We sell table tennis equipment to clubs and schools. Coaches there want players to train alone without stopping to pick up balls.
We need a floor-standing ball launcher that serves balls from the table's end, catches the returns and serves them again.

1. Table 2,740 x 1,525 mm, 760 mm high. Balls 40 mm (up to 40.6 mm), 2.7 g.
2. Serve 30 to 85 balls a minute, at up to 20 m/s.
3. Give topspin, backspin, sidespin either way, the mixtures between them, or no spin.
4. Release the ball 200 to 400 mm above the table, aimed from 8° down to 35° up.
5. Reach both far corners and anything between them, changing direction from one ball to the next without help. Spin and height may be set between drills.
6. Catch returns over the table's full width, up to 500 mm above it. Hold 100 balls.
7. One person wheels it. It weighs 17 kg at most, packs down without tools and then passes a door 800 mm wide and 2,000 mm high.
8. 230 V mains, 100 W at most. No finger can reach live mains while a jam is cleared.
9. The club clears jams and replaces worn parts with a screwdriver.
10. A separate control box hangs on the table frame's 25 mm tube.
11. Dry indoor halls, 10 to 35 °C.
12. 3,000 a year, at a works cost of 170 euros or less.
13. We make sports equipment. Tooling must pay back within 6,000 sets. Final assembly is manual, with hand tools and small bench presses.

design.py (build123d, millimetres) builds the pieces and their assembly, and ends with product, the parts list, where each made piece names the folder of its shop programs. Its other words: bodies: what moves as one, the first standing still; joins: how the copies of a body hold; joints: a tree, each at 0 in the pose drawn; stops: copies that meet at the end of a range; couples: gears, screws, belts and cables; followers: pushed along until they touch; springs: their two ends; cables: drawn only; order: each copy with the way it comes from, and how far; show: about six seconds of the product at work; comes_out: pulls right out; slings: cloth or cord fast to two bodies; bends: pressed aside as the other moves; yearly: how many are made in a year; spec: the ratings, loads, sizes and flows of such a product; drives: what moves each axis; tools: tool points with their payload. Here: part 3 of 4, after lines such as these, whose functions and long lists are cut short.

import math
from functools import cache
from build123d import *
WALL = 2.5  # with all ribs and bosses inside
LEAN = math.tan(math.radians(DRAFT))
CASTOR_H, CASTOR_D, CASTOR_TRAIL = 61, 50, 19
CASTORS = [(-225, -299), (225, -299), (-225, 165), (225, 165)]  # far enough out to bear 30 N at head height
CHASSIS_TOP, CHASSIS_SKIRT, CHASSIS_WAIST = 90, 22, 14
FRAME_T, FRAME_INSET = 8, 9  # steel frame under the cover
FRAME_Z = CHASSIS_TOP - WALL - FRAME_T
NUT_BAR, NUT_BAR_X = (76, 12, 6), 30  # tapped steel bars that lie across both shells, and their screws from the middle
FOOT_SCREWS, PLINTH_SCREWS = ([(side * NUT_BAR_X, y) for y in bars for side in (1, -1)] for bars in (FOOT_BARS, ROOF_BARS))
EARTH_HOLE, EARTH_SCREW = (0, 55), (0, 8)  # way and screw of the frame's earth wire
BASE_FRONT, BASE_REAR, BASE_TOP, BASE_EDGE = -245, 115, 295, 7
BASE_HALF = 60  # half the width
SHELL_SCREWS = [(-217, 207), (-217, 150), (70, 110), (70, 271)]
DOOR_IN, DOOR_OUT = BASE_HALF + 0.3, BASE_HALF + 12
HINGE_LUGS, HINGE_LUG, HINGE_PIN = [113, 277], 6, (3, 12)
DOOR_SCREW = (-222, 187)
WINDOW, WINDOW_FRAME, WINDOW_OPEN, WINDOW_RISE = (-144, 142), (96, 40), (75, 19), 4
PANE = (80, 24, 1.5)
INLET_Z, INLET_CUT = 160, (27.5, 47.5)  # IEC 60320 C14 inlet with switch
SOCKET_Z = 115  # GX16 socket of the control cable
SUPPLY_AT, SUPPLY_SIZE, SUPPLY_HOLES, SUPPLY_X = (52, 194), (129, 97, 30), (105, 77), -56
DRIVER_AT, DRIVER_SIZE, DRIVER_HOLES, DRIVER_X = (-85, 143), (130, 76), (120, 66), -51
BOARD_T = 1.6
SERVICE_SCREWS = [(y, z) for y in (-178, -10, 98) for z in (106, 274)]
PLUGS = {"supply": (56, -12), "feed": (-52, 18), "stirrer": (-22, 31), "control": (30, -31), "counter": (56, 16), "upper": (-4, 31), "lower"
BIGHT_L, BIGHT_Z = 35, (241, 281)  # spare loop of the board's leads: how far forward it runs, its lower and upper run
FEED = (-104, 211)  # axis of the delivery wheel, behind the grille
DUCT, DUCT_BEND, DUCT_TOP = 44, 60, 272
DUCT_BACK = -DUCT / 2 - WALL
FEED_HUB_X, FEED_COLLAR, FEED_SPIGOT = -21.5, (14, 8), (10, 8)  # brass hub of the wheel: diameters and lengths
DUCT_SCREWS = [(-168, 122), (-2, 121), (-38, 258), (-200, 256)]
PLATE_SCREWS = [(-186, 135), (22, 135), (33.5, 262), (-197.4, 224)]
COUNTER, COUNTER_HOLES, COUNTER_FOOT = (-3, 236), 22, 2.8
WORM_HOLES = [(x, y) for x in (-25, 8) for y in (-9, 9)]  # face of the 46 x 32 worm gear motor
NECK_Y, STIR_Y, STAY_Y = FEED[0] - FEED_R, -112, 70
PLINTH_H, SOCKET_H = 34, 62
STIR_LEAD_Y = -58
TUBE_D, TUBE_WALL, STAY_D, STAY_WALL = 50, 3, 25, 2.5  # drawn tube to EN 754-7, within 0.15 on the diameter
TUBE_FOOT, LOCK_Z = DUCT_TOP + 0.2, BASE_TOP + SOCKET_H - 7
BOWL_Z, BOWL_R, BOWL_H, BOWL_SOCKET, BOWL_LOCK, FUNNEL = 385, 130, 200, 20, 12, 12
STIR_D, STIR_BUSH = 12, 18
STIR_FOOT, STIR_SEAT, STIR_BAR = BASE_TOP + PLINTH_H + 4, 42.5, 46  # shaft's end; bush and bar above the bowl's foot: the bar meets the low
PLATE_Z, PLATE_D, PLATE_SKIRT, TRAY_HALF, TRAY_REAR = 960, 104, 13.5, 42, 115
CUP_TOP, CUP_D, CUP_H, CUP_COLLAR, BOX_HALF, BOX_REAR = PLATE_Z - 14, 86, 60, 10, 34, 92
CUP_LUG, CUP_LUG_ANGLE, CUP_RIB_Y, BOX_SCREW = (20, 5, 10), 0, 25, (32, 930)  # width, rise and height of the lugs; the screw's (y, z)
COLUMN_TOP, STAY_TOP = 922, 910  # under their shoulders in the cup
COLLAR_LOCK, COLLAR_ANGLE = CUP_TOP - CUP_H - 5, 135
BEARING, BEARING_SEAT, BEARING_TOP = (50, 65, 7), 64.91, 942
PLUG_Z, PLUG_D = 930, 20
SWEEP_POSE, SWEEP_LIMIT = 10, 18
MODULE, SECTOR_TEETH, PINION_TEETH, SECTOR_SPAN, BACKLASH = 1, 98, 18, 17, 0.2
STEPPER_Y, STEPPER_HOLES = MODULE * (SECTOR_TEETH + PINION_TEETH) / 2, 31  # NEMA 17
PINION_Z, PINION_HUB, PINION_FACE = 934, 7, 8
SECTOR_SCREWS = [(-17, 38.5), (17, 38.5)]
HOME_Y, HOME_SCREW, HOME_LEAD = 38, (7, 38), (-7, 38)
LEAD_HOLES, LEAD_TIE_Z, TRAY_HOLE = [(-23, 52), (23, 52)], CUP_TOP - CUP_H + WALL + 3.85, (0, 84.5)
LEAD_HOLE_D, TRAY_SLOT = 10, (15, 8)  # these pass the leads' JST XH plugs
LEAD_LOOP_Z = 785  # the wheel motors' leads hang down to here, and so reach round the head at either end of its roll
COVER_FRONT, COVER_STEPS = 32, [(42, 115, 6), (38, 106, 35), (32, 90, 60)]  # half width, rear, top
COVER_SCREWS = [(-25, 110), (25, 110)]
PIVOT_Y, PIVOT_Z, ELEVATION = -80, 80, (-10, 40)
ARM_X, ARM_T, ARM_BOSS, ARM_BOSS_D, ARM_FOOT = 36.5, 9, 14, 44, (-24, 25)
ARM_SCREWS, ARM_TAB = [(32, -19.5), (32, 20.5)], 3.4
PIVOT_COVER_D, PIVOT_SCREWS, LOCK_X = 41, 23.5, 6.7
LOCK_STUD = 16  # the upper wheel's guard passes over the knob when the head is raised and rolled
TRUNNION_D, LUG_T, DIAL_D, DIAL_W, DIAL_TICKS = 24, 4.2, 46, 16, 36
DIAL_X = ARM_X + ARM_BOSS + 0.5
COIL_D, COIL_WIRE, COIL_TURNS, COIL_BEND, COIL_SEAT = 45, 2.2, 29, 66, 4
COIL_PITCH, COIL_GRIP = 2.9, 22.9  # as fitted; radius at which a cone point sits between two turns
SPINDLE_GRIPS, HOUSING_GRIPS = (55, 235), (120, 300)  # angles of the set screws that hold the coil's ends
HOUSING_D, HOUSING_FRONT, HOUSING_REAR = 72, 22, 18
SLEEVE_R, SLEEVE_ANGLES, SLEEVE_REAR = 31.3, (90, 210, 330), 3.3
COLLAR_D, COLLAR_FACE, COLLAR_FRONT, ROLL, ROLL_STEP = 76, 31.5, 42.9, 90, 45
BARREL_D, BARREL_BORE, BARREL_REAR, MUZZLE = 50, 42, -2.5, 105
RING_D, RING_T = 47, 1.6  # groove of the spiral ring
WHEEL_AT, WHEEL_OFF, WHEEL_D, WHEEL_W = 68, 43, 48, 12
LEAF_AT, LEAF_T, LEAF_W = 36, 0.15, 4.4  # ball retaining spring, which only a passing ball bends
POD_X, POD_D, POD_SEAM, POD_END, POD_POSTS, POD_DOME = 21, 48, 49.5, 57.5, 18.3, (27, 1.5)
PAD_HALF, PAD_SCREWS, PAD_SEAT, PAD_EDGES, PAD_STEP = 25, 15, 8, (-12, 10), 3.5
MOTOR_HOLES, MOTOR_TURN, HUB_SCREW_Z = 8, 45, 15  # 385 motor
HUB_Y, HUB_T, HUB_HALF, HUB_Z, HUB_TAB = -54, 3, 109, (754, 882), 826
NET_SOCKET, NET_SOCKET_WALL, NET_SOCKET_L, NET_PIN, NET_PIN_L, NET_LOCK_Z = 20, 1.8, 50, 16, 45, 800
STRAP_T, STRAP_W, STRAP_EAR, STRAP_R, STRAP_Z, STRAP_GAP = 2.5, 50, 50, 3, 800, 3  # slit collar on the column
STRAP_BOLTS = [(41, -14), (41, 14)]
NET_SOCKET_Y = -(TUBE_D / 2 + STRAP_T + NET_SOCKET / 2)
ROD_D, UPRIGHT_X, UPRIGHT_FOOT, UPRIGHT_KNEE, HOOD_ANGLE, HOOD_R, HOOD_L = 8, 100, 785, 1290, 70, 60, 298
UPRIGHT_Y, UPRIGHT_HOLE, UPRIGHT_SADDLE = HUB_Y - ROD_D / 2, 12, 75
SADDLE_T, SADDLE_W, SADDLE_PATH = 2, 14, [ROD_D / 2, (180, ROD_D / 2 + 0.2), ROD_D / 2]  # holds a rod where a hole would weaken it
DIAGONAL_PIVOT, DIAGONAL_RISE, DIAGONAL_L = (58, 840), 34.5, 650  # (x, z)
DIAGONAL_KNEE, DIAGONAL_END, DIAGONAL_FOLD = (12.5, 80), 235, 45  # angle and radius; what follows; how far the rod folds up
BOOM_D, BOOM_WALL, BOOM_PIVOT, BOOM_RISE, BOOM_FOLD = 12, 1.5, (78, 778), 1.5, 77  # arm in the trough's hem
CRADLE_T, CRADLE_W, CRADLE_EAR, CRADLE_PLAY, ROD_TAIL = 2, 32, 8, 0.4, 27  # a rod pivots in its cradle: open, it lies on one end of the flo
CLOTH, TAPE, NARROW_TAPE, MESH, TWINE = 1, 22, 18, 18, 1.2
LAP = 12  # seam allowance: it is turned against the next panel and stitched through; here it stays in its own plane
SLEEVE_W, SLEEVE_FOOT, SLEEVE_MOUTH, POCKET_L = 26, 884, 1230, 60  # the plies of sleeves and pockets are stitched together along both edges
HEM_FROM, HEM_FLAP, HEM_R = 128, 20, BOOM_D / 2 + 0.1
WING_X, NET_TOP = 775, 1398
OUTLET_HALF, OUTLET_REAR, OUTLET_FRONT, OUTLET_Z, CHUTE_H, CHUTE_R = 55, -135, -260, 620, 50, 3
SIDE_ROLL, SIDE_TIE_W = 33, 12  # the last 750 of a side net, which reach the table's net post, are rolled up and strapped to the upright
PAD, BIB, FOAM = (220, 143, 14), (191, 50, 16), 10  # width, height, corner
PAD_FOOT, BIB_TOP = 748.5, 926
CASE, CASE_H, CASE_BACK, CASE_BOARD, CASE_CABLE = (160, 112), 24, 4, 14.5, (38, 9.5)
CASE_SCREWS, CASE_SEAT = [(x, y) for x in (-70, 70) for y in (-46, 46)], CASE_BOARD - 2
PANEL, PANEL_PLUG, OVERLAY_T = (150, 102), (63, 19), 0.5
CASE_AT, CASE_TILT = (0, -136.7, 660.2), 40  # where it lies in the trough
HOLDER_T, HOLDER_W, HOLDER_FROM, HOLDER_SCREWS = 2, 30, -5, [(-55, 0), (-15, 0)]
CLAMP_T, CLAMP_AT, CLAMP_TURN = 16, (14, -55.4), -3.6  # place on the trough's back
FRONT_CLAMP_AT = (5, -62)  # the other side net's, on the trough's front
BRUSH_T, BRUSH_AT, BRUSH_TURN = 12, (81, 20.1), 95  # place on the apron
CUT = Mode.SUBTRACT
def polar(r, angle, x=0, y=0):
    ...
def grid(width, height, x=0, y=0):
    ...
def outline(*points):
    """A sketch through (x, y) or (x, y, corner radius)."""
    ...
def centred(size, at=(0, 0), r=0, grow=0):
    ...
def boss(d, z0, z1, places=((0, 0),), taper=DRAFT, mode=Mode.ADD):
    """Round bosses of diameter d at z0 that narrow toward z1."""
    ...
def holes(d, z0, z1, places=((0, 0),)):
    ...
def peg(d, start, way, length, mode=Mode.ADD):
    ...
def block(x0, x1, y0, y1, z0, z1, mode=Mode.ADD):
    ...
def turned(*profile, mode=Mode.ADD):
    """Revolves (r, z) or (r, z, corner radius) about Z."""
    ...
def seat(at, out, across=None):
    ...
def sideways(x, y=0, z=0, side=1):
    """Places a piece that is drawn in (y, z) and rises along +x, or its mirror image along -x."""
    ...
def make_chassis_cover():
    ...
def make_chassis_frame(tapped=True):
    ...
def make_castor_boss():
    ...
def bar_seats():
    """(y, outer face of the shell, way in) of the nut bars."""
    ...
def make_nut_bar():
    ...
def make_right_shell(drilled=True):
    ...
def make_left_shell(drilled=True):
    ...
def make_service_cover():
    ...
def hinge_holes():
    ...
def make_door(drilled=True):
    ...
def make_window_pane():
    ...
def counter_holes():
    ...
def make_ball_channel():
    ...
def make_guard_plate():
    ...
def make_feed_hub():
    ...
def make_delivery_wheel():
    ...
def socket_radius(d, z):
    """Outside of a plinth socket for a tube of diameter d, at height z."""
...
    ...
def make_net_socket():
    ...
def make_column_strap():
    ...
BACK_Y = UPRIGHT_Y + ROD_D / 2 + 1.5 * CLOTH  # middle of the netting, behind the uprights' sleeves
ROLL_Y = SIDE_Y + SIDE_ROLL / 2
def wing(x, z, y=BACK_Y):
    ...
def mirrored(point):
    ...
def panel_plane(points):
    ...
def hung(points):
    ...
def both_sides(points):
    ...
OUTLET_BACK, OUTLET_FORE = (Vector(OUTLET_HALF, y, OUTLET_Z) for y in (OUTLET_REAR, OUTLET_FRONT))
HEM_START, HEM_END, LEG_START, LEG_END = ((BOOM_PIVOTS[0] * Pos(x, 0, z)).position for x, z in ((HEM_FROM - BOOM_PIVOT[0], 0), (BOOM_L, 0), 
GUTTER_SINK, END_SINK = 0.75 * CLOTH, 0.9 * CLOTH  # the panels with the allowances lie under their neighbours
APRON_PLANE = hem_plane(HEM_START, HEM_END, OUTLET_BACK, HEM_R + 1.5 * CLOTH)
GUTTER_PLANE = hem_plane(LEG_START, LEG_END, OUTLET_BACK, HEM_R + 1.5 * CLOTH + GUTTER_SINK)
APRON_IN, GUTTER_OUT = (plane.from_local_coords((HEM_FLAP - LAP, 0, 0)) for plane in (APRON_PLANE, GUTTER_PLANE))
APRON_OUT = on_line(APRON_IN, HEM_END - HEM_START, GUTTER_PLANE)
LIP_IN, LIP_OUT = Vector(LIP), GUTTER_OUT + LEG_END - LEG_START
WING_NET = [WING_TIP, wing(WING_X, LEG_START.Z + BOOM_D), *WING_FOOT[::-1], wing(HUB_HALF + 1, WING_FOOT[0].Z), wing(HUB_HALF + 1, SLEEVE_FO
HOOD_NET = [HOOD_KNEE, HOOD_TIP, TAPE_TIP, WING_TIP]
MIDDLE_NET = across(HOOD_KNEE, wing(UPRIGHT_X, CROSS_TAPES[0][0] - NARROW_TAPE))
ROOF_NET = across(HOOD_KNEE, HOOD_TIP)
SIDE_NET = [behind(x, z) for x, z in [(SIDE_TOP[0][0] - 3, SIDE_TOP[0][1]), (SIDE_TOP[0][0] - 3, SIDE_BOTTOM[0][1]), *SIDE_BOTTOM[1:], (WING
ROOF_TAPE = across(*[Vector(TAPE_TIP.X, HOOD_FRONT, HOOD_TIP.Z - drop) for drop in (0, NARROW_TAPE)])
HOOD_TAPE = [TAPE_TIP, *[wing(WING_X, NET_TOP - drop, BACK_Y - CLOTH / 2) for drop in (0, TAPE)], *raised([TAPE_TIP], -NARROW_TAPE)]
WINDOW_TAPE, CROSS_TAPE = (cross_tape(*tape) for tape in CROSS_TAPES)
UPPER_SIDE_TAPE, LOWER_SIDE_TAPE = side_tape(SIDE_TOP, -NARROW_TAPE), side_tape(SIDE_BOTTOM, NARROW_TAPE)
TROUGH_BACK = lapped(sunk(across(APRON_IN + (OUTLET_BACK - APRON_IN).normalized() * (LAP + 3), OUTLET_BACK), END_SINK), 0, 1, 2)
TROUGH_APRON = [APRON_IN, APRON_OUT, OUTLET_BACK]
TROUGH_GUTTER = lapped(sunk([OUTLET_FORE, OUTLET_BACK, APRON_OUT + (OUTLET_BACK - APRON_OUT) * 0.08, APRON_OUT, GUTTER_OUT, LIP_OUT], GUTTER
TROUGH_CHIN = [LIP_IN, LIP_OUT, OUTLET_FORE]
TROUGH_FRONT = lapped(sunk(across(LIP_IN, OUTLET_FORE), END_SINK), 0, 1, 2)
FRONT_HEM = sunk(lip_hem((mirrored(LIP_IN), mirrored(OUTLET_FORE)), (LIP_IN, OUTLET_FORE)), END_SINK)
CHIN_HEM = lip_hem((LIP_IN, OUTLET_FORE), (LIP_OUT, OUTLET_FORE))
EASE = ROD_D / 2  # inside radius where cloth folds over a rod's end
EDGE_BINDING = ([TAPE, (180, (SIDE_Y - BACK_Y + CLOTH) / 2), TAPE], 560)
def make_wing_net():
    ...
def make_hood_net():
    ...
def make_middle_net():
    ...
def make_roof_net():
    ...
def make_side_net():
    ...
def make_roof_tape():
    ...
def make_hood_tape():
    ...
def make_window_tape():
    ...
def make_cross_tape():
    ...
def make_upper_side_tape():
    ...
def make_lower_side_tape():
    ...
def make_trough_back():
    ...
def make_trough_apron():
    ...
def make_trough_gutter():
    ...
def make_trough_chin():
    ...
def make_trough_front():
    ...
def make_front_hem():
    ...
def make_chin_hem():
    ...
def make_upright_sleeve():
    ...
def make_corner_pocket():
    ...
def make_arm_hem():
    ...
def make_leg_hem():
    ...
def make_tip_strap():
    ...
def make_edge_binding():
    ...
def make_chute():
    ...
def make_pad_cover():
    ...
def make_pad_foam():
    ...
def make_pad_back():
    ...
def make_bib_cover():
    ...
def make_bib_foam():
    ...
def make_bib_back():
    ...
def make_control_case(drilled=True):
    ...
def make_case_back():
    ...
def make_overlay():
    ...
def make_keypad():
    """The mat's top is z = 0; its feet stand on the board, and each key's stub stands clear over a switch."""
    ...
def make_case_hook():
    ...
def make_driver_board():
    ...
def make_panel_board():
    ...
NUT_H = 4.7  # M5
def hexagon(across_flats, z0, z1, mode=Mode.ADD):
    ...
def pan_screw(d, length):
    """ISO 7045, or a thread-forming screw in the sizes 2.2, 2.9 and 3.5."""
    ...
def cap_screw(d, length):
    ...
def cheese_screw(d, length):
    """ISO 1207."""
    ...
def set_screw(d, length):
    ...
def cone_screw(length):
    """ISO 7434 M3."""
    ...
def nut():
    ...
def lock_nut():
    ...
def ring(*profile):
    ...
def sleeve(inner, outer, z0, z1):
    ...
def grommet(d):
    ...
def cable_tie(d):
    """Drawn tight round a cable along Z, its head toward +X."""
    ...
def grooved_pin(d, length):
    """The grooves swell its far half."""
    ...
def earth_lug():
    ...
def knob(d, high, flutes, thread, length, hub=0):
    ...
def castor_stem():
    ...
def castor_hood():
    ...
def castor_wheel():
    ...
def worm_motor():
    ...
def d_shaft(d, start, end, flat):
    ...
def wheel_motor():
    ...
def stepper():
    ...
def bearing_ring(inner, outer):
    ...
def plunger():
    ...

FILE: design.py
def coil_bend():
    """An open coil, squeezed 23 short of its free length; it starts upward and ends toward -y."""
    r = COIL_D / 2
    foot, head = PIVOT_Z - COIL_BEND - COIL_SEAT - COIL_WIRE / 2, -PIVOT_Y - COIL_BEND - HOUSING_REAR + 12 - COIL_WIRE / 2
    inside = (COIL_BEND - r) * math.pi / 2
    pitch = (foot + inside + head) / COIL_TURNS
    lead, arc = foot / pitch, inside / pitch
    points = []
    for k in range(6 * COIL_TURNS + 1):
        turns = k / 6
        tilt = math.pi / 2 * min(max((turns - lead) / arc, 0), 1)
        x, out = polar(r, 60 * k)
        y = (COIL_BEND + out) * math.cos(tilt) - COIL_BEND - pitch * max(turns - lead - arc, 0)
        points.append((x, y, COIL_WIRE / 2 + pitch * min(turns, lead) + (COIL_BEND + out) * math.sin(tilt)))
    heading, arcs = Vector(0, math.pi * COIL_D, pitch), []
    for start, end in zip(points, points[1:]):
        arcs.append(Edge.make_tangent_arc(start, heading, end))
        heading = arcs[-1] % 1
    path = Wire(arcs)
    return Solid.sweep(Face(Wire.make_circle(COIL_WIRE / 2, Plane(path @ 0, z_dir=path % 0))), path)


SUPPLY_TERMINALS = [(56, -40.75 + 9.5 * k, 19.5) for k in range(7)]  # +V, +V, -V, -V, earth, N, L


def power_supply():
    length, width, height = SUPPLY_SIZE
    edge = length / 2 - 17
    with BuildPart() as supply:
        block(-length / 2, edge, -width / 2, width / 2, 0, height)
        block(edge, length / 2, -width / 2, width / 2, 0, 3)
        block(edge, edge + 15, -46.25, 21.75, 0, 17)
        for k in range(8):
            block(edge, edge + 15, 9.5 * k - 46.25, 9.5 * k - 44.75, 0, 25)
        boss(6.6, 17, 19.5, [at[:2] for at in SUPPLY_TERMINALS], taper=0)
        holes(5, height, height - 1, [(-44.5 + 12 * i, -36 + 12 * j) for i in range(7) for j in range(7)])
        holes(3, 0, 2.6, grid(*SUPPLY_HOLES))
    return supply.part


def terminal_cover():
    """Clips over the barriers of the supply's terminal block; the wires come in from the end."""
    edge = SUPPLY_SIZE[0] / 2 - 17
    with BuildPart() as cover:
        block(edge, edge + 17, -47.25, 22.75, 25, 26)
        for y in (-47.25, 21.75):
            block(edge, edge + 15, y, y + 1, 14, 25)
    return cover.part


INLET_TABS = [(-7, -15.5, -32), (7, -15.5, -32), (0, -11.5, -32)]  # L, N, earth; their wires have fully insulated 4.8 mm receptacles


def mains_inlet():
    half = INLET_CUT[0] / 2
    with BuildPart() as inlet:
        extrude(centred((31, 51.5), r=2), 3)
        extrude(centred(INLET_CUT, r=2.3, grow=-0.2), -24)
        extrude(Pos(0, -13.5, 3) * outline((-12.3, -8.3), (12.3, -8.3), (12.3, 3.3), (7.3, 8.3), (-7.3, 8.3), (-12.3, 3.3)), -16.5, mode=CUT)
        for x, y, z in INLET_TABS:
            block(x - 1, x + 1, y - 2, y + 2, -14, 1.5)
            block(x - 0.4, x + 0.4, y - 2.4, y + 2.4, z, -24)
        block(-9.6, 9.6, 7.5, 20.5, -6, 3, CUT)
        block(-12, 12, -3.7, 4.3, 2.4, 3, CUT)  # fuse drawer
        for side in (-1, 1):
            extrude(Plane.XZ * outline((side * (half - 0.5), -WALL - 0.1), (side * (half + 0.7), -WALL - 0.1), (side * (half - 0.5), -WALL - 8)), 4, both=True)
    return inlet.part


def mains_rocker():
    with BuildPart() as rocker:
        extrude(Plane.XZ * outline((-8.8, 3.2), (-8.2, -3), (8.2, -3), (8.8, 3.2), (0, 1.8)), 6.4, both=True)
    return rocker.part


def gx_socket():
    with BuildPart() as socket:
        turned((0, -7.5), (8, -7.5), (8, -2.5), (9.5, -2.5), (9.5, 0), (8, 0), (8, 11.1), (7.6, 11.5), (6.6, 11.5), (6.6, 1), (0, 1))
        boss(1.5, -7.5, -12, grid(5.4, 5.4), taper=0)
    return socket.part


def gx_nut():
    with BuildPart() as part:
        hexagon(18, 0, 2)
        holes(16, 0, 2)
    return part.part


def gx_plug():
    return ring((0, 0), (6.45, 0), (6.45, 10.7), (8, 10.7), (8, 4.5), (9.5, 4.5), (9.5, 14), (8.5, 14.2), (8.5, 28), (5.5, 31), (5.5, 39), (2.6, 39), (2.6, 33), (0, 33))


def ball_counter():
    with BuildPart() as sensor:
        extrude(Pos(0, 0, -COUNTER_FOOT) * centred((10, COUNTER_HOLES + 7), r=2), -1.6)
        extrude(centred((10, 14), r=1), -COUNTER_FOOT)
        boss(7.6, 0, 2, taper=0)
        holes(2.4, 0, -5, [(0, side * COUNTER_HOLES / 2) for side in (-1, 1)])
    return sensor.part


def spring_clamp():
    """Two levers on a rivet, and the legs of their spring."""
    with BuildPart() as clamp:
        for side in (1, -1):
            lever = [(-55, 17, 1.5), (-20, 14, 30), (8, 9, 20), (30, 12, 14), (55, 3, 2), (55, 0), (43, 0), (30, 6.5, 8), (10, 0), (0, 0), (-22, 9, 20), (-55, 13.5, 1.5)]
            extrude(outline(*[(x, side * y, *r) for x, y, *r in lever]), CLAMP_T, dir=(0, 0, 1))
            peg(1.6, (4, -side * 3, CLAMP_T / 2 + side), (-50, side * 17, 0), 53)
        boss(20, 0, CLAMP_T, [(6, 0)], taper=0)
        holes(4, 0, CLAMP_T, [(6, 0)])
    return clamp.part


def cleaning_brush():
    """On its side: X from the head to the end of the handle, the bristles toward +Y."""
    with BuildPart() as brush:
        extrude(outline((0, 0, 2), (30, -3, 60), (62, 0, 40), (90, 6, 40), (125, 5, 3), (125, 15, 3), (88, 13, 40), (60, 7, 20), (0, 7, 2)), BRUSH_T, dir=(0, 0, 1))
        for k in range(9):
            for z in (3, BRUSH_T - 3):
                peg(4, (5 + 6 * k, 5, z), (0, 1, 0), 12)
    return brush.part


def side_tie():
    """Closed round the rolled side net, through one of its meshes. It is opened to fold the net, and then binds the folded rods to the upright."""
    d, front = SIDE_ROLL + 0.2, BACK_Y + CLOTH / 2 - ROLL_Y
    with BuildPart() as tie:
        with BuildSketch():
            for grow, mode in ((CLOTH, Mode.ADD), (0, CUT)):
                SlotCenterPoint((0, (front + d / 2) / 2), (0, 0), d + 2 * grow, mode=mode)
        extrude(amount=SIDE_TIE_W / 2, both=True)
    return tie.part


def home_switch():
    with BuildPart() as switch:
        extrude(centred((20, 7), r=1.5), 1.6)
        extrude(centred((5, 7)), 4.4)
        holes(2.4, 0, 3.6, [(HOME_SCREW[0], 0)])
    return switch.part


# ---- Where things sit

UP, DOWN, RIGHT, LEFT, REAR, FRONT = (0, 0, 1), (0, 0, -1), (1, 0, 0), (-1, 0, 0), (0, 1, 0), (0, -1, 0)
FLIP = Rot(180, 0, 0)
TURRET = Pos(0, 0, PLATE_Z) * Rot(0, 0, SWEEP_POSE)
HEAD = TURRET * Pos(0, PIVOT_Y, PIVOT_Z)
HOUSING, BARREL = HEAD * seat((0, 0, 0), REAR, RIGHT), HEAD * seat((0, 0, 0), FRONT, RIGHT)
RIGHT_ARM, LEFT_ARM = TURRET * sideways(ARM_X), TURRET * sideways(-ARM_X, side=-1)
DIAL = HEAD * seat((-DIAL_X, 0, 0), LEFT, REAR)
LOCK = HEAD * Pos(ARM_X + LOCK_X, 0, TRUNNION_D / 2)
PODS = [HEAD * Rot(0, turn, 0) * sideways(POD_X, -WHEEL_AT) for turn in (0, 180)]
WHEELS = [pod * Pos(0, WHEEL_OFF, -POD_X) for pod in PODS]
MOTORS = [pod * Pos(0, WHEEL_OFF, WALL) * Rot(0, 0, MOTOR_TURN) * FLIP for pod in PODS]
STEPPER = TURRET * Pos(0, STEPPER_Y, 0)
PINION = STEPPER * Pos(0, 0, PINION_Z - PLATE_Z) * Rot(0, 0, SWEEP_POSE * SECTOR_TEETH / PINION_TEETH)
FEEDER = sideways(DUCT_BACK, *FEED)
STIRRER = seat((0, STIR_Y, BASE_TOP + PLINTH_H - WALL), UP, FRONT)
SUPPLY = seat((SUPPLY_X, *SUPPLY_AT), RIGHT, DOWN)
DRIVER = sideways(DRIVER_X, *DRIVER_AT)
INLET = seat((0, BASE_REAR, INLET_Z), REAR, LEFT)
SOCKET = seat((0, BASE_REAR - WALL - 0.1, SOCKET_Z), REAR, RIGHT)
EARTH = seat((*EARTH_SCREW, FRAME_Z), DOWN, REAR)
STRAP = seat((STRAP_GAP / 2, STRAP_EAR, STRAP_Z), RIGHT, FRONT)
BIB_AT = NET * seat((0, HUB_Y, BIB_TOP - BIB[1] / 2), FRONT, RIGHT)
PAD_AT = NET * seat((0, HUB_Y - FOAM - 2 * CLOTH, PAD_FOOT + PAD[1] / 2), FRONT, RIGHT)
BOX = NET * Pos(*CASE_AT) * Rot(CASE_TILT, 0, 0)
CLAMP = NET * seat((0, *tuple(TROUGH_BACK[0])[1:]), -panel_plane(TROUGH_BACK).z_dir, RIGHT) * Pos(*CLAMP_AT, CLOTH / 2) * Rot(0, 0, CLAMP_TURN)
FRONT_CLAMP = NET * seat((0, OUTLET_FRONT, OUTLET_Z), panel_plane(TROUGH_FRONT).z_dir, RIGHT) * Pos(*FRONT_CLAMP_AT, CLOTH / 2 - END_SINK)
BRUSH = NET * seat(OUTLET_BACK, APRON_PLANE.z_dir, APRON_OUT - APRON_IN) * Pos(*BRUSH_AT, CLOTH / 2) * Rot(0, 0, BRUSH_TURN)
WHEELED = [Pos(x, y, CASTOR_H) * Rot(0, 0, -90) for x, y in CASTORS]
AXLES = [castor * seat((CASTOR_TRAIL, 0, CASTOR_D / 2 - CASTOR_H), REAR) for castor in WHEELED]


def on(frame, places, z):
    return [frame * Pos(x, y, z) for x, y in places]


def under(frame, places, z):
    return [place * FLIP for place in on(frame, places, z)]


def radial(r, angle, z, y=0):
    return seat((*polar(r, angle, 0, y), z), (*polar(1, angle), 0), UP)


def pair_of(at, out, across):
    """A place in the right half of the net, and its like in the left."""
    return [NET * seat(flip(Vector(at)), flip(Vector(out)), flip(Vector(across))) for flip in (lambda p: p, mirrored)]


def hem_places(plane, middle, sink=0):
    """The flap lies under the panel in this plane; middle: of the hem, from the plane's origin."""
    return pair_of(plane.from_local_coords((HEM_FLAP, 0, -CLOTH / 2 - sink)) + middle, -plane.z_dir, -plane.x_dir)


def pocket_places():
    end = DIAGONALS[0] * path_end(DIAGONAL[2]) * Pos(-POCKET_L, 0, 0)
    return pair_of(wing(end.position.X, end.position.Z, BACK_Y + CLOTH / 2), REAR, end.x_axis.direction)


def tie_places():
    z = NET_TOP - TAPE - 22.5 * MESH - 1.5 * TWINE
    return [NET * Pos(side * UPRIGHT_X, ROLL_Y, z) for side in SIDES]


def tube_screws():
    plinth = [radial(socket_radius(TUBE_D, LOCK_Z - 3), 90 - 90 * side, LOCK_Z, y) for y, side in tube_locks()]
    return plinth + [radial(28, 270, BOWL_Z + BOWL_LOCK, NECK_Y), radial(28, COLLAR_ANGLE, COLLAR_LOCK)]


def bar_places():
    """Each bar lies against the drafted floor or roof at its ends."""
    length, _, height = NUT_BAR
    return [seat((-length / 2, y, z + inward * (WALL + length / 2 * LEAN + height / 2)), RIGHT, REAR) for y, z, inward in bar_seats()]


def coil_screws(frame, angles, end, length):
    return [frame * radial(COIL_GRIP + length, angle, z) for angle, z in coil_grips(angles, end)]


def on_hub(pivots, back=0):
    """The pivots' axes at the hub's front face, or as far behind it."""
    return [NET * seat((p.position.X, HUB_Y + back, p.position.Z), REAR if back else FRONT, RIGHT) for p in pivots]

def cradle_places(pivots, rise, fold):
    down = Vector(*polar(1, rise + fold / 2 - 90))
    down = Vector(down.X, 0, down.Y)
    return pair_of(wing(pivots[0].position.X, pivots[0].position.Z, HUB_Y + HUB_T) - down * CRADLE_EAR, REAR, down)


def pivot_nuts(pivots, d):
    return on_hub(pivots, HUB_T + 2 * CRADLE_T + d + CRADLE_PLAY)


def saddle_places():
    return [NET * frame * seat((UPRIGHT_SADDLE, -SADDLE_PATH[1][1] - SADDLE_T, -ROD_D / 2), REAR, UP) for frame in UPRIGHTS]


def lead_ties():
    """Behind the holes where the wheel motors' leads leave their pods and enter the cup."""
    pods = [pod * seat((*polar(19.2, LEAD_ANGLE, 0, WHEEL_OFF), LEAD_Z), (*polar(1, LEAD_ANGLE), 0), DOWN) for pod in PODS]
    return pods + [seat((x, y, LEAD_TIE_Z), UP, REAR) for x, y in LEAD_HOLES]


if __name__ == "__main__":
    boss_, stem, hood, tyre = make_castor_boss(), castor_stem(), castor_hood(), castor_wheel()
    worm, worm_shaft, motor, motor_shaft = worm_motor(), d_shaft(6, -25, 14, 11), wheel_motor(), d_shaft(2.3, -2.9, 12, 0)
    bracket, cap, guard, hub, core, wheel, washer = make_motor_bracket(), make_motor_cap(), make_wheel_guard(), make_wheel_hub(), make_wheel_core(), make_wheel(), make_wheel_washer()
    upright, diagonal, boom, rod_cradle, arm_cradle = make_upright_rod(), make_diagonal_rod(), make_trough_arm(), make_rod_cradle(), make_arm_cradle()
    upright_sleeve, pocket, arm_hem, leg_hem, tip_strap, binding = make_upright_sleeve(), make_corner_pocket(), make_arm_hem(), make_leg_hem(), make_tip_strap(), make_edge_binding()
    wing_net, hood_net, side_net, hood_tape = make_wing_net(), make_hood_net(), make_side_net(), make_hood_tape()
    upper_tape, lower_tape, tie, clamp = make_upper_side_tape(), make_lower_side_tape(), side_tie(), spring_clamp()
    apron, gutter, chin, chin_hem = make_trough_apron(), make_trough_gutter(), make_trough_chin(), make_chin_hem()
    grub, pin, rubber, lead_tie, rod_saddle = set_screw(3, 4), grooved_pin(*HINGE_PIN), grommet(LEAD_HOLE_D), cable_tie(3.5), make_rod_saddle()
    nut_bar, flat_washer, short_cone, long_cone = make_nut_bar(), sleeve(5.3, 10, 0, 1), cone_screw(8), cone_screw(12)
    world = Location()
    assembly = Compound(children=[
        Pos(0, 0, FRAME_Z) * make_chassis_frame(),  # Chassis frame-1
        Pos(0, 0, CHASSIS_TOP) * make_chassis_cover(),  # Chassis cover-1
        *[place * boss_ for place in WHEELED],  # Castor boss
        *[place * stem for place in WHEELED],  # Castor stem
        *[place * hood for place in WHEELED],  # Castor hood
        *[axle * turn * tyre for axle in AXLES for turn in (world, FLIP)],  # Castor wheel
        *[place * cap_screw(5, 20) for place in under(world, FOOT_SCREWS, FRAME_Z)],  # Foot screw
        *[place * nut_bar for place in bar_places()],  # Nut bar
        EARTH * sleeve(4.3, 8, 0, 0.8),  # Earth washer-1
        EARTH * Pos(0, 0, 0.8) * earth_lug(),  # Earth lug-1
        EARTH * Pos(0, 0, 1.55) * pan_screw(4, 8),  # Earth screw-1
        sideways(0, side=-1) * make_left_shell(),  # Left shell-1
        sideways(0, side=-1) * make_service_cover(),  # Service cover-1
        *[place * pan_screw(2.9, 9.5) for place in under(sideways(0), SERVICE_SCREWS, -BASE_HALF)],  # Service screw
        sideways(0) * make_right_shell(),  # Right shell-1
        *[place * pan_screw(3.5, 13) for place in on(sideways(0), SHELL_SCREWS, 4)],  # Shell screw
        sideways(0) * make_door(),  # Door-1
        sideways(DOOR_OUT + WINDOW_RISE - WALL - PANE[2], *WINDOW) * make_window_pane(),  # Window pane-1
        *[sideways(0) * seat(at, way) * Pos(0, 0, 1) * pin for at, way in hinge_holes()],  # Hinge pin
        sideways(BASE_HALF, *DOOR_SCREW) * sleeve(4, 5, -6, 0),  # Door insert-1
        sideways(DOOR_OUT, *DOOR_SCREW) * knob(16, 9, 24, 4, 16),  # Door screw-1
        SUPPLY * power_supply(),  # Power supply-1
        SUPPLY * terminal_cover(),  # Terminal cover-1
        *[place * pan_screw(3, 6) for place in under(SUPPLY, grid(*SUPPLY_HOLES), -BASE_HALF - SUPPLY_X)],  # Supply screw
        DRIVER * make_driver_board(),  # Driver board-1
        *[place * pan_screw(2.9, 8) for place in on(DRIVER, grid(*DRIVER_HOLES), BOARD_T)],  # Board screw
        INLET * mains_inlet(),  # Mains inlet-1
        INLET * Pos(0, 14, 2) * Rot(0, -9, 0) * mains_rocker(),  # Mains rocker-1
        SOCKET * gx_socket(),  # Control socket-1
        SOCKET * Pos(0, 0, WALL + 0.1) * gx_nut(),  # Socket nut-1
        SOCKET * Pos(0, 0, 1) * gx_plug(),  # Control plug-1
        sideways(DUCT_BACK) * make_ball_channel(),  # Ball channel-1
        *[place * pan_screw(3.5, 9.5) for place in on(sideways(DUCT_BACK), DUCT_SCREWS, WALL)],  # Channel screw
        FEEDER * worm,  # Worm motor-1
        FEEDER * worm_shaft,  # Worm shaft-1
        STIRRER * worm,  # Fast worm motor-1
        STIRRER * Rot(0, 0, -90) * worm_shaft,  # Fast worm shaft-1
        *[place * pan_screw(3, 6) for frame in (FEEDER, STIRRER) for place in on(frame, WORM_HOLES, WALL)],  # Worm screw
        sideways(0, *FEED) * make_delivery_wheel(),  # Delivery wheel-1
        sideways(FEED_HUB_X, *FEED) * make_feed_hub(),  # Feed hub-1
        sideways(DUCT_BACK, *COUNTER) * ball_counter(),  # Ball counter-1
        *[place * pan_screw(2.2, 6.5) for place in under(sideways(DUCT_BACK), counter_holes(), -COUNTER_FOOT - 1.6)],  # Counter screw
        sideways(DUCT / 2) * make_guard_plate(),  # Guard plate-1
        *[place * pan_screw(2.9, 9.5) for place in on(sideways(DUCT / 2), PLATE_SCREWS, 2)],  # Plate screw
        Pos(0, 0, BASE_TOP) * make_plinth(),  # Plinth-1
        *[place * cheese_screw(5, 45) for place in on(world, PLINTH_SCREWS, BASE_TOP + PLINTH_H + 1)],  # Plinth screw
        *[place * flat_washer for place in on(world, PLINTH_SCREWS, BASE_TOP + PLINTH_H)],  # Plinth washer
        Pos(0, NECK_Y, TUBE_FOOT) * make_neck(),  # Neck-1
        Pos(0, 0, TUBE_FOOT) * make_column(),  # Column-1
        Pos(0, STAY_Y, BASE_TOP) * make_rear_tube(),  # Rear tube-1
        *[place * pan_screw(3, 6) for place in tube_screws()],  # Tube screw
        Pos(0, NECK_Y, BOWL_Z) * make_bowl(),  # Bowl-1
        Pos(0, STIR_Y, BOWL_Z + STIR_SEAT) * ring((STIR_D / 2, -9), (STIR_BUSH / 2, -9), (STIR_BUSH / 2, 0), (12, 0), (12, 3), (STIR_D / 2, 3)),  # Stirrer bush-1
        seat((0, STIR_Y, STIR_FOOT), UP, FRONT) * make_stirrer_shaft(),  # Stirrer shaft-1
        radial(6.5, 270, STIR_FOOT + 4.5, STIR_Y) * grub,  # Stirrer set screw-1
        Pos(0, STIR_Y, BOWL_Z + STIR_BAR) * make_stirring_bar(),  # Stirring bar-1
        Pos(0, STIR_Y, BOWL_Z + STIR_BAR + 9) * pan_screw(4, 10),  # Bar screw-1
        Pos(0, 0, CUP_TOP) * make_cup(),  # Cup-1
        *[place * rubber for place in on(world, LEAD_HOLES, CUP_TOP - CUP_H + WALL)],  # Lead grommet
        sideways(BOX_HALF - (CUP_TOP - BOX_SCREW[1] - 2) * LEAN, *BOX_SCREW) * pan_screw(2.2, 6.5),  # Box screw-1
        radial(PLUG_SEAT, 270, PLUG_Z) * make_plug_screw(),  # Plug screw-1
        radial(PLUG_SEAT - WALL - 0.25 - NUT_H, 270, PLUG_Z) * nut(),  # Plug nut-1
        Pos(0, 0, BEARING_TOP - BEARING[2]) * bearing_ring(57.7, BEARING[1]),  # Bearing outer ring-1
        Pos(0, 0, BEARING_TOP - BEARING[2]) * bearing_ring(BEARING[0], 57.5),  # Bearing inner ring-1
        Pos(0, 0, BEARING_TOP) * Rot(0, 0, 90) * make_sector(),  # Sector-1
        *[place * pan_screw(2.9, 9.5) for place in on(world, SECTOR_SCREWS, BEARING_TOP + 3)],  # Sector screw
        Pos(0, HOME_Y, BEARING_TOP + 3) * home_switch(),  # Home switch-1
        Pos(*HOME_SCREW, BEARING_TOP + 4.6) * pan_screw(2.2, 6.5),  # Home screw-1
        TURRET * make_turret_plate(),  # Turret plate-1
        TURRET * make_spindle(),  # Spindle-1
        TURRET * Pos(0, HOME_Y, -8) * ring((0, 0), (3, 0), (3, 3), (0, 3)),  # Home magnet-1
        STEPPER * FLIP * stepper(),  # Stepper-1
        PINION * Pos(0, 0, PLATE_Z - PINION_Z) * Rot(0, 180, 0) * d_shaft(5, -6.8, 24, 15),  # Stepper shaft-1
        *[place * pan_screw(3, 6) for place in under(STEPPER, grid(STEPPER_HOLES, STEPPER_HOLES), -3)],  # Stepper screw
        PINION * make_pinion(),  # Pinion-1
        PINION * radial(6, 90, 4) * grub,  # Pinion set screw-1
        TURRET * make_drive_cover(),  # Drive cover-1
        *[place * pan_screw(2.9, 13) for place in on(TURRET, COVER_SCREWS, COVER_STEPS[0][2])],  # Cover screw
        RIGHT_ARM * make_right_arm(),  # Right arm-1
        LEFT_ARM * make_left_arm(),  # Left arm-1
        *[place * pan_screw(2.9, 13) for place in on(TURRET, arm_screws(), ARM_TAB)],  # Arm screw
        RIGHT_ARM * Pos(0, 0, ARM_T) * make_right_trim(),  # Right trim-1
        LEFT_ARM * Pos(0, 0, ARM_T) * make_left_trim(),  # Left trim-1
        RIGHT_ARM * Pos(*PIVOT, ARM_BOSS) * make_pivot_cover(),  # Pivot cover-1
        *[place * pan_screw(2.2, 9.5) for place in on(RIGHT_ARM, grid(PIVOT_SCREWS, PIVOT_SCREWS, *PIVOT), ARM_BOSS + 1.4)],  # Pivot screw
        LOCK * Pos(0, 0, 7.47 - NUT_H) * nut(),  # Lock nut-1
        LOCK * Pos(0, 0, LOCK_STUD) * knob(25, 10, 12, 5, LOCK_STUD, hub=2),  # Lock knob-1
        TURRET * Pos(0, 0, COIL_SEAT) * coil_bend(),  # Coil bend-1
        *[place * short_cone for place in coil_screws(TURRET, SPINDLE_GRIPS, COIL_SEAT, 8)],  # Spindle set screw
        HOUSING * make_head_housing(),  # Head housing-1
        *[place * long_cone for place in coil_screws(HOUSING, HOUSING_GRIPS, HOUSING_REAR - 12, 12)],  # Housing set screw
        DIAL * make_dial(),  # Dial-1
        DIAL * Pos(0, 0, DIAL_W - 2.5) * pan_screw(3.5, 13),  # Dial screw-1
        BARREL * make_roll_sleeve(),  # Roll sleeve-1
        *[place * pan_screw(2.2, 9.5) for place in under(BARREL, sleeve_screws(), HOUSING_FRONT - 4)],  # Sleeve screw
        BARREL * Pos(0, -SLEEVE_R, COLLAR_FACE - 0.2) * plunger(),  # Plunger-1
        BARREL * Pos(0, -SLEEVE_R, COLLAR_FACE - 0.67) * Sphere(1.25),  # Plunger ball-1
        BARREL * make_barrel(),  # Barrel-1
        BARREL * make_roll_collar(),  # Roll collar-1
        BARREL * Pos(0, 0, SLEEVE_REAR - 0.15 - RING_T) * sleeve(RING_D, 54, 0, RING_T),  # Retaining ring-1
        BARREL * seat((0, BARREL_D / 2, LEAF_AT - 3), REAR, UP) * make_retaining_spring(),  # Retaining spring-1
        BARREL * seat((0, BARREL_D / 2 + LEAF_T, LEAF_AT), REAR) * cheese_screw(2.5, 4),  # Spring screw-1
        *[pod * bracket for pod in PODS],  # Motor bracket
        *[place * cheese_screw(4, 8) for pod in PODS for place in on(pod, [(-PAD_SCREWS, 0), (PAD_SCREWS, 0)], PAD_SEAT)],  # Pod screw
        *[place * motor for place in MOTORS],  # Wheel motor
        *[place * motor_shaft for place in MOTORS],  # Motor shaft
        *[place * pan_screw(2.5, 5) for pod in PODS for place in under(pod, motor_screws(), 0)],  # Motor screw
        *[pod * cap for pod in PODS],  # Motor cap
        *[place * pan_screw(2.2, 9.5) for pod in PODS for place in on(pod, cap_screws(), POD_END - 1.6)],  # Cap screw
        *[place * hub for place in WHEELS],  # Wheel hub
        *[place * radial(5.15, 0, HUB_SCREW_Z) * grub for place in WHEELS],  # Hub set screw
        *[place * core for place in WHEELS],  # Wheel core
        WHEELS[0] * wheel,  # Upper wheel-1
        WHEELS[1] * wheel,  # Lower wheel-1
        *[place * FLIP * Pos(0, 0, WHEEL_W / 2) * washer for place in WHEELS],  # Wheel washer
        *[place * FLIP * Pos(0, 0, WHEEL_W / 2 + 2.5) * pan_screw(3, 8) for place in WHEELS],  # Wheel screw
        *[pod * Rot(0, 180, 0) * guard for pod in PODS],  # Wheel guard
        *[place * pan_screw(2.2, 9.5) for pod in PODS for place in on(pod, guard_screws(), WALL)],  # Guard screw
        *[place * lead_tie for place in lead_ties()],  # Lead tie
        STRAP * make_column_strap(),  # Column strap-1
        *[seat((STRAP_GAP / 2 + STRAP_T, y, STRAP_Z + z), RIGHT) * cap_screw(5, 16) for y, z in STRAP_BOLTS],  # Strap screw
        *[seat((-STRAP_GAP / 2 - STRAP_T, y, STRAP_Z + z), LEFT) * nut() for y, z in STRAP_BOLTS],  # Strap nut
        Pos(0, NET_SOCKET_Y, HUB_TAB - NET_SOCKET_L) * make_net_socket(),  # Net socket-1
        radial(NET_SOCKET / 2, 0, NET_LOCK_Z, NET_SOCKET_Y) * knob(16, 9, 24, 4, 10),  # Net screw-1
        Pos(0, NET_SOCKET_Y, HUB_TAB - NET_PIN_L) * make_net_pin(),  # Net pin-1
        HUB * make_net_hub(),  # Net hub-1
        *[place * rod_saddle for place in saddle_places()],  # Rod saddle
        *[place * rod_cradle for place in cradle_places(DIAGONAL_PIVOTS, DIAGONAL_RISE, DIAGONAL_FOLD)],  # Rod cradle
        *[place * arm_cradle for place in cradle_places(BOOM_PIVOTS, BOOM_RISE, BOOM_FOLD)],  # Arm cradle
        *[NET * place * upright for place in UPRIGHTS],  # Upright rod
        *[NET * place * diagonal for place in DIAGONALS],  # Diagonal rod
        *[NET * place * boom for place in BOOMS],  # Trough arm
        *[NET * place * Pos(UPRIGHT_HOLE, 0, ROD_D / 2) * pan_screw(4, 12) for place in UPRIGHTS],  # Rod screw
        *[place * pan_screw(4, 25) for place in on_hub(DIAGONAL_PIVOTS + BOOM_PIVOTS)],  # Fold screw
        *[place * lock_nut() for place in pivot_nuts(DIAGONAL_PIVOTS, ROD_D) + pivot_nuts(BOOM_PIVOTS, BOOM_D)],  # Fold nut
        *[NET * place * Pos(SLEEVE_FOOT - UPRIGHT_FOOT, 0, -EASE - CLOTH) * upright_sleeve for place in UPRIGHTS],  # Upright sleeve
        *[place * pocket for place in pocket_places()],  # Corner pocket
        *[place * arm_hem for place in hem_places(APRON_PLANE, (APRON_OUT - APRON_IN) / 2)],  # Arm hem
        *[place * leg_hem for place in hem_places(GUTTER_PLANE, (LEG_END - LEG_START) / 2, GUTTER_SINK)],  # Leg hem
        *[place * tip_strap for place in pair_of(LEG_END + GUTTER_PLANE.z_dir * (HEM_R + 2 * CLOTH) + Vector(0, 2 * TAPE, 0), -GUTTER_PLANE.z_dir, FRONT)],  # Tip strap
        *[place * binding for place in pair_of(wing(WING_X - TAPE, NET_TOP - TAPE - EDGE_BINDING[1] / 2, BACK_Y - 1.5 * CLOTH), REAR, RIGHT)],  # Edge binding
        *[place * wing_net for place in both_sides(WING_NET)],  # Wing net
        *[place * hood_net for place in both_sides(HOOD_NET)],  # Hood net
        *[place * side_net for place in both_sides(SIDE_NET)],  # Side net
        hung(MIDDLE_NET) * make_middle_net(),  # Middle net-1
        hung(ROOF_NET) * make_roof_net(),  # Roof net-1
        hung(ROOF_TAPE) * make_roof_tape(),  # Roof tape-1
        *[place * hood_tape for place in both_sides(HOOD_TAPE)],  # Hood tape
        hung(WINDOW_TAPE) * make_window_tape(),  # Window tape-1
        hung(CROSS_TAPE) * make_cross_tape(),  # Cross tape-1
        *[place * upper_tape for place in both_sides(UPPER_SIDE_TAPE)],  # Upper side tape
        *[place * lower_tape for place in both_sides(LOWER_SIDE_TAPE)],  # Lower side tape
        *[place * tie for place in tie_places()],  # Side tie
        hung(TROUGH_BACK) * make_trough_back(),  # Trough back-1
        *[place * apron for place in both_sides(TROUGH_APRON)],  # Trough apron
        *[place * gutter for place in both_sides(TROUGH_GUTTER)],  # Trough gutter
        *[place * chin for place in both_sides(TROUGH_CHIN)],  # Trough chin
        hung(TROUGH_FRONT) * make_trough_front(),  # Trough front-1
        hung(FRONT_HEM) * make_front_hem(),  # Front hem-1
        *[place * chin_hem for place in both_sides(CHIN_HEM)],  # Chin hem
        NET * seat((-LAP / 2, OUTLET_REAR + 2 * CLOTH, OUTLET_Z - CHUTE_H / 2 - 1.4 * CLOTH), FRONT, RIGHT) * make_chute(),  # Chute-1
        BIB_AT * make_bib_back(),  # Bib back-1
        BIB_AT * Pos(0, 0, CLOTH) * make_bib_foam(),  # Bib foam-1
        BIB_AT * Pos(0, 0, CLOTH) * make_bib_cover(),  # Bib cover-1
        PAD_AT * make_pad_back(),  # Pad back-1
        PAD_AT * Pos(0, 0, CLOTH) * make_pad_foam(),  # Pad foam-1
        PAD_AT * Pos(0, 0, CLOTH) * make_pad_cover(),  # Pad cover-1
        BOX * make_control_case(),  # Control case-1
        BOX * make_case_back(),  # Case back-1
        BOX * Pos(0, 0, CASE_H - OVERLAY_T) * make_overlay(),  # Overlay-1
        BOX * Pos(0, 0, CASE_H - WALL) * make_keypad(),  # Keypad-1
        BOX * Pos(0, 0, CASE_BOARD) * make_panel_board(),  # Panel board-1
        *[place * pan_screw(2.9, 9.5) for place in under(BOX, CASE_SCREWS, CASE_SEAT)],  # Case screw
        BOX * seat((CASE[0] / 2, *CASE_CABLE), RIGHT) * grommet(8),  # Case grommet-1
        BOX * seat((CASE[0] / 2 - WALL - 3.9, *CASE_CABLE), RIGHT, FRONT) * cable_tie(4.5),  # Case tie-1
        BOX * seat((HOLDER_FROM, 0, -HOLDER_T), UP, LEFT) * make_case_hook(),  # Case hook-1
        *[place * pan_screw(2.9, 9.5) for place in under(BOX, HOLDER_SCREWS, -HOLDER_T)],  # Hook screw
        *[place * clamp for place in (CLAMP, FRONT_CLAMP)],  # Net clamp
        BRUSH * cleaning_brush(),  # Brush-1
    ])


# ---- Product

def copies(name, last, first=1):
    return [f"{name}-{k}" for k in range(first, last + 1)]


def one(*names):
    return [f"{name}-1" for name in names]


def point(frame, *at):
    return [round(v, 3) for v in (frame * Pos(*(at or (0, 0, 0)))).position]


def way(frame, *direction):
    return [round(v, 5) for v in (Location((0, 0, 0), frame.orientation) * Pos(*direction)).position]


def made(material, finish, *names, **words):
    return {name: {"folder": name.lower().replace(" ", "_"), "material": material, "finish": finish, **words} for name in names}


def bought(standard, *names, **words):
    return {name: {"bought": standard, **words} for name in names}


def tapped(d, pitch, places, z0, z1):
    return [{"male": False, "d": d, "pitch": pitch, "from": [x, y, z0], "to": [x, y, z1]} for x, y in places]


def stud(d, pitch, z0, z1):
    return [{"male": True, "d": d, "pitch": pitch, "from": [0, 0, z0], "to": [0, 0, z1]}]


def hinge(name, base, frame, axis=UP, **words):
    return {"name": name, "type": "hinge", "on": base, "moves": name, "at": point(frame), "axis": way(frame, *axis), **words}


def put(names, origin=None, travel=30, frame=Location(), **words):
    step = {"put": names if isinstance(names, list) else [names], **words}
    return {**step, "from": way(frame, *origin), "travel": travel} if origin else step


def group(name, *steps):
    return {"group": name, "steps": list(steps)}


def cable(d, finish, *through):
    return {"d": d, "finish": finish, "through": [list(p) for p in through]}


def via(body, frame, at, heading):
    return body, point(frame, *at), way(frame, *heading)


def fixed(at, heading):
    return "frame", list(at), list(heading)


def pod_copies(k):
    """The fixed parts of pod k, and those that turn with its wheel."""
    some = lambda name, count: copies(name, k * count, (k - 1) * count + 1)
    still = [f"{name}-{k}" for name in ("Motor bracket", "Wheel motor", "Motor cap", "Lead tie", "Wheel guard")] + some("Pod screw", 2) + some("Motor screw", 2) + some("Cap screw", 4) + some("Guard screw", 3)
    return still, [f"{name}-{k}" for name in ("Motor shaft", "Wheel hub", "Hub set screw", "Wheel washer", "Wheel screw", "Wheel core")] + one(("Upper wheel", "Lower wheel")[k - 1])


def pod_steps(k):
    pod, some = PODS[k - 1], lambda name, count: copies(name, k * count, (k - 1) * count + 1)
    return [
        group(f"pod {k}", put(f"Motor bracket-{k}"), put([f"Wheel motor-{k}", f"Motor shaft-{k}"], UP, 75, pod), put(some("Motor screw", 2), DOWN, 10, pod),
              put(f"Wheel hub-{k}", DOWN, 12, pod), put(f"Hub set screw-{k}", RIGHT, 8, pod), put(f"Lead tie-{k}", in_place="tied"), put(f"Motor cap-{k}", UP, 12, pod), put(some("Cap screw", 4), UP, 14, pod),
              group(f"wheel {k}", put(f"Wheel core-{k}"), put(pod_copies(k)[1][-1], DOWN, 14, pod)), put(f"@wheel {k}", DOWN, 16, pod), put(f"Wheel washer-{k}", DOWN, 6, pod), put(f"Wheel screw-{k}", DOWN, 12, pod)),
        put(f"@pod {k}", path=[way(pod, 0, 0, 2.8), way(pod, 0, 8, 1), way(pod, 0, 50, 0)]), put(some("Pod screw", 2), UP, 14, pod),
        put(f"Wheel guard-{k}", DOWN, 40, pod), put(some("Guard screw", 3), UP, 14, pod)]


BLACK, SILVER, CHAMPAGNE, BLUE, MESH_COLOUR, EARTH_COLOUR = "#17171a plastic", "#8f8c90 paint", "#9a9180 paint", "#0a55e0 fabric", "#1f3f48 plastic", "#9bc53d plastic"
WORM_MOTOR, WHEEL_MOTOR, STEPPER_MOTOR = "worm gear motor 46 x 32 with solder tags, 24 V 4 W, 30 rpm, 0.5 N m", "small brushed DC motor 385, 24 V, 9000 rpm", "hybrid stepper motor NEMA 17 with plug, 40 long, 1 A, 0.42 N m"
FAST_WORM_MOTOR = "worm gear motor 46 x 32 with solder tags, 24 V 4 W, 60 rpm, 0.25 N m"  # the stirrer's: its bar has to strike more often than balls are served
CASTOR, THIN_BEARING, PLUNGER = "braked twin-wheel castor 50 with M10 stem, 40 kg", "sealed ball bearing 61810, 50 x 65 x 7", "spring ball plunger M4 x 9, 4 to 9 N"
POWER_SUPPLY = "enclosed power supply 24 V 108 W, 4.5 A, 129 x 97 x 30, with terminal cover"
MAINS_INLET, GX_SOCKET = "IEC appliance inlet with switch and fuse, C14, 10 A, snap-in, 2.5 mm", "GX aviation connector, 16 mm panel socket, 4 pins, 125 V, 5 A"

NETS = {"Wing net": 22, "Hood net": 7, "Side net": 17, "Middle net": 3, "Roof net": 4}  # grams
SEAMS = [("Wing net", "Upright sleeve"), ("Wing net", "Arm hem"), ("Wing net", "Edge binding"), ("Wing net", "Corner pocket"), ("Hood net", "Wing net"), ("Hood net", "Upright sleeve"), ("Hood tape", "Hood net"), ("Side net", "Edge binding"),
         ("Upper side tape", "Side net"), ("Lower side tape", "Side net"), ("Side tie", "Upright sleeve"), ("Trough apron", "Arm hem"), ("Trough gutter", "Trough apron"),
         ("Trough gutter", "Leg hem"), ("Tip strap", "Leg hem"), ("Trough chin", "Trough gutter"), ("Chin hem", "Trough chin")]  # on each side
MIDDLE_SEAMS = [("Middle net", "Upright sleeve"), ("Roof net", "Upright sleeve"), ("Window tape", "Upright sleeve"), ("Bib back", "Upright sleeve"), ("Trough back", "Trough apron"), ("Trough front", "Trough chin"), ("Chute", "Trough gutter")]
SINGLE_SEAMS = [("Roof tape", "Roof net"), ("Cross tape", "Middle net"), ("Window tape", "Middle net"), ("Front hem", "Trough front"), ("Bib cover", "Bib back"), ("Pad back", "Bib cover"), ("Pad cover", "Pad back"), ("Pad back", "Trough back"), ("Chute", "Trough back"), ("Chute", "Trough front")]

GATHERED = {"Trough arm": ("Wing net", "Edge binding", "Hood net", "Hood tape", "Side tie"), "Diagonal rod": ("Side tie",)}  # what each rod pushes aside as it folds


def lying(x, y, heading, lift=3.5):
    """A point of the control cable on the floor of the trough."""
    floors = [panel_plane(corners) for corners in (TROUGH_APRON, TROUGH_GUTTER, TROUGH_CHIN, TROUGH_FRONT)]
    z = max(p.origin.Z - (p.z_dir.X * (abs(x) - p.origin.X) + p.z_dir.Y * (y - p.origin.Y)) / p.z_dir.Z for p in floors)
    return via("frame", NET, (x, y, round(z + CLOTH + lift, 1)), heading)


def plug(name, aside=0):
    return via("frame", DRIVER, (PLUGS[name][0] + aside, PLUGS[name][1], BOARD_T + 2), UP)


def bight(x, y):
    """Up past the feed motor, forward over it and back under the roof: the spare length that lets the service cover lie open with the lead plugged in."""
    r = (BIGHT_Z[1] - BIGHT_Z[0]) / 2
    return [fixed((x, y, 200), UP), fixed((x, y, BIGHT_Z[0] - r), UP), fixed((x, y - r, BIGHT_Z[0]), FRONT), fixed((x, y - BIGHT_L, BIGHT_Z[0]), FRONT), fixed((x, y - BIGHT_L - r, BIGHT_Z[0] + r), UP), fixed((x, y - BIGHT_L, BIGHT_Z[1]), REAR)]


def riser(name, x, lane, back=0):
    """From a plug on the driver board, past the feed motor and up the rear tube."""
    y, (u, v) = max(DRIVER_AT[0] + PLUGS[name][0] + back, FEED[0] + 27), lane
    return [plug(name), *bight(x, y), fixed((x, 20, BIGHT_Z[1]), REAR), fixed((0.4 * x + u, 55, BIGHT_Z[1]), (1, 1, 0)), fixed((u, STAY_Y + v, 298), UP), fixed((u, STAY_Y + v, STAY_TOP + 3), UP)]


def wheel_lead(name, x, side, pod, *loop):
    """On through the box's grommet and in a free loop to the motor."""
    hole = (side * LEAD_HOLES[1][0], LEAD_HOLES[1][1])
    inward = (*polar(-1, LEAD_ANGLE), 0)
    return cable(3.5, "black rubber", *riser(name, x, (3 * side, -3)), fixed((13 * side, 59.5, 926), (side, -0.75, 0)), fixed((*hole, 913), DOWN), fixed((*hole, LEAD_TIE_Z), DOWN), fixed((*hole, 875), DOWN), fixed((52 * side, 26, LEAD_LOOP_Z), (side, -1, 0)),
                 fixed((68 * side, -16, 885), (0.05 * side, -0.35, 1)), *loop, *[via("roll", pod, (*polar(r, LEAD_ANGLE, 0, WHEEL_OFF), LEAD_Z), inward) for r in (30, 16)], via("roll", pod, (*polar(7, MOTOR_TURN, 0, WHEEL_OFF), 46), (0, 1, -0.5)))


def pair(route):
    return [cable(1.6, colour, *route(side)) for side, colour in ((1, "red plastic"), (-1, "black plastic"))]


def terminal(k, heading):
    return via("frame", SUPPLY, SUPPLY_TERMINALS[k], heading)


def mains_wire(k, colour):
    """From the inlet in a loop that lets the service cover be drawn out and turned over, and up under the terminal cover."""
    x, y, lane = -INLET_TABS[k][0], point(SUPPLY, *SUPPLY_TERMINALS[6 - k])[1], -11 - 4 * k
    return cable(2.4, colour, via("frame", INLET, INLET_TABS[k], DOWN), fixed((x, 73, 165), UP), fixed((x, 73, 232), UP), fixed(((x + lane) / 2, (73 + y) / 2 - 2, 246), (lane - x, y - 77, 0)), fixed((lane, y - 4, 230), DOWN),
                 fixed((lane, y - 1, 134), DOWN), fixed((-27, y, 120), LEFT), fixed((-36, y, 129), UP), terminal(6 - k, LEFT))


CONTROL_COIL = [lying(*polar(rx, -a, 5, 0)[:1], polar(ry, -a, 0, y)[1], (*polar(1, -a - 90), 0), lift) for rx, ry, y, lift in ((96, 62, -330, 4), (86, 54, -334, 8), (76, 44, -328, 12)) for a in range(0, 360, 45)]
CABLES = [
    *[mains_wire(k, colour) for k, colour in enumerate(("brown plastic", "blue plastic", EARTH_COLOUR))],
    cable(2.4, EARTH_COLOUR, via("frame", INLET, INLET_TABS[2], DOWN), fixed((1, 66, 146), (0, -1, -0.4)), fixed((*EARTH_HOLE, 122), DOWN), fixed((*EARTH_HOLE, FRAME_Z + FRAME_T), DOWN), fixed((0, EARTH_HOLE[1] - 12, FRAME_Z - 4), FRONT), via("frame", EARTH, (17, 0, 2.45), LEFT)),
    *pair(lambda s: [terminal(1 - s, RIGHT), fixed((-35, 17 - 10 * s, 120), (0, -0.5, -1)), fixed((-35 + 2 * s, -7, 111), FRONT), fixed((-36, -22, 120 + 2 * s), (0, -1, 1)), (*plug("supply", -2 * s)[:2], LEFT)]),
    *pair(lambda s: [plug("feed", 1.25 * s), fixed((-35 + 2 * s, -148, 152), (0, -1, -1)), fixed((-37 + 2 * s, -180, 132), FRONT), fixed((-37 + 2 * s, -202, 160), UP), fixed((-37 + 2 * s, -194, 195 + 4 * s), (0, 0.3, 1)),
                     via("frame", FEEDER, (-69, 8 * s, -12.5), RIGHT)]),
    *pair(lambda s: [plug("stirrer", 1.25 * s), *bight(-27, -84 + s), fixed((-16, -66 + s, 283), (1, 0.5, 0.2)), fixed((1.2 * s, STIR_LEAD_Y, 294), UP), via("frame", STIRRER, (-69, 8 * s, -12.5), UP)]),
    cable(2.5, "grey plastic", plug("counter"), fixed((-34, -42, 159), FRONT), fixed((-31, -56, 144), DOWN), fixed((-30, -34, 127), REAR), fixed((-30, -10, 150), UP), fixed((DUCT_BACK - 3.6, COUNTER[0], COUNTER[1] - 14.5), UP)),
    cable(3.5, "grey plastic", via("frame", SOCKET, (0, 0, -12), DOWN), fixed((-3, 72, 121), FRONT), fixed((-16, 58, 110), (-1, -0.8, -0.5)), fixed((-30, 10, 105), FRONT), fixed((-30, -80, 105), FRONT), fixed((-28, -96, 121), UP), fixed((-28, -80, 137), REAR),
          fixed((-30, -62, 124), (0, 0.6, -1)), (*plug("control")[:2], LEFT)),
    wheel_lead("upper", -31, 1, PODS[0], fixed((78, -62, 950), (0.1, -0.5, 1))),
    wheel_lead("lower", -36, -1, PODS[1], fixed((-74, -60, 945), (0, -1, 1))),
    cable(3.2, "black rubber", *riser("stepper", -41, (3, 3)), via("sweep", TURRET, (*TRAY_HOLE, -8), UP), via("sweep", TURRET, (*TRAY_HOLE, 31), UP)),
    cable(2.5, "grey plastic", *riser("home", -46, (-3, 3), 10), fixed((-6, 55, 925), FRONT), fixed((*HOME_LEAD, 938), UP), fixed((*HOME_LEAD, BEARING_TOP + 3), UP)),
    cable(4.5, "black rubber", via("frame", BOX, (*PANEL_PLUG, CASE_BOARD - 3), REAR), via("frame", BOX, (CASE[0] / 2 - 4, *CASE_CABLE), RIGHT), via("frame", BOX, (CASE[0] / 2 + 2, *CASE_CABLE), RIGHT),
          via("frame", BOX, (104, 35, 19), (1, -0.3, 0.6)), via("frame", BOX, (126, 10, 27), (0.2, -1, 0)), lying(108, -235, FRONT, 5), *CONTROL_COIL,
          lying(40, -370, (-1, -0.6, 0), 14), lying(-70, -410, (-1, -0.6, 0.2), 6), via("frame", NET, (-104, LIP_IN.Y, LIP_IN.Z + 7), (0, -1, -0.1)), via("frame", NET, (-108, -522, 620), DOWN), fixed((-112, -400, 230), (0, 0.7, -1)), fixed((-105, -60, 120), REAR),
          fixed((-90, 150, 112), REAR), fixed((-45, 205, 113), RIGHT), via("frame", SOCKET, (0, 0, 50), DOWN), via("frame", SOCKET, (0, 0, 34), DOWN)),
]

product = {
    "name": "Table tennis robot",
    "yearly": 3000,
    "pieces": {
        **made("mild steel S235", "black paint", "Chassis frame", "Castor boss", "Column strap", "Net socket", "Net pin", "Rod saddle", "Rod cradle", "Arm cradle", "Case hook"),
        **made("mild steel S235", "zinc steel", "Nut bar"),
        **made("structural steel S355", "black paint", "Net hub", "Trough arm"),
        **made("steel C45", "black paint", "Upright rod", "Diagonal rod"),
        **made("ABS", "#2b2b2e plastic", "Chassis cover"),
        **made("ABS V0", SILVER, "Left shell", "Right shell", "Service cover", "Door"),
        **made("ABS", "#d8d8d2 plastic", "Ball channel"),
        **made("PC", "clear", "Window pane", "Guard plate", "Wheel guard"),
        **made("acetal (POM)", "white plastic", "Delivery wheel"),
        **made("ABS", "#3a3a3e plastic", "Plinth"),
        **made("ABS", CHAMPAGNE, "Bowl", "Drive cover"),
        **made("aluminium 6063-T6", "aluminium", "Neck", "Column", "Rear tube", "Barrel"),
        **made("aluminium 6061-T6", "aluminium", "Wheel hub", "Wheel washer"),
        **made("aluminium 6061-T6", "black anodised", "Spindle"),
        **made("stainless steel 303", "stainless steel", "Stirrer shaft"),
        **made("free-cutting steel 11SMnPb30", "nickel", "Plug screw"),
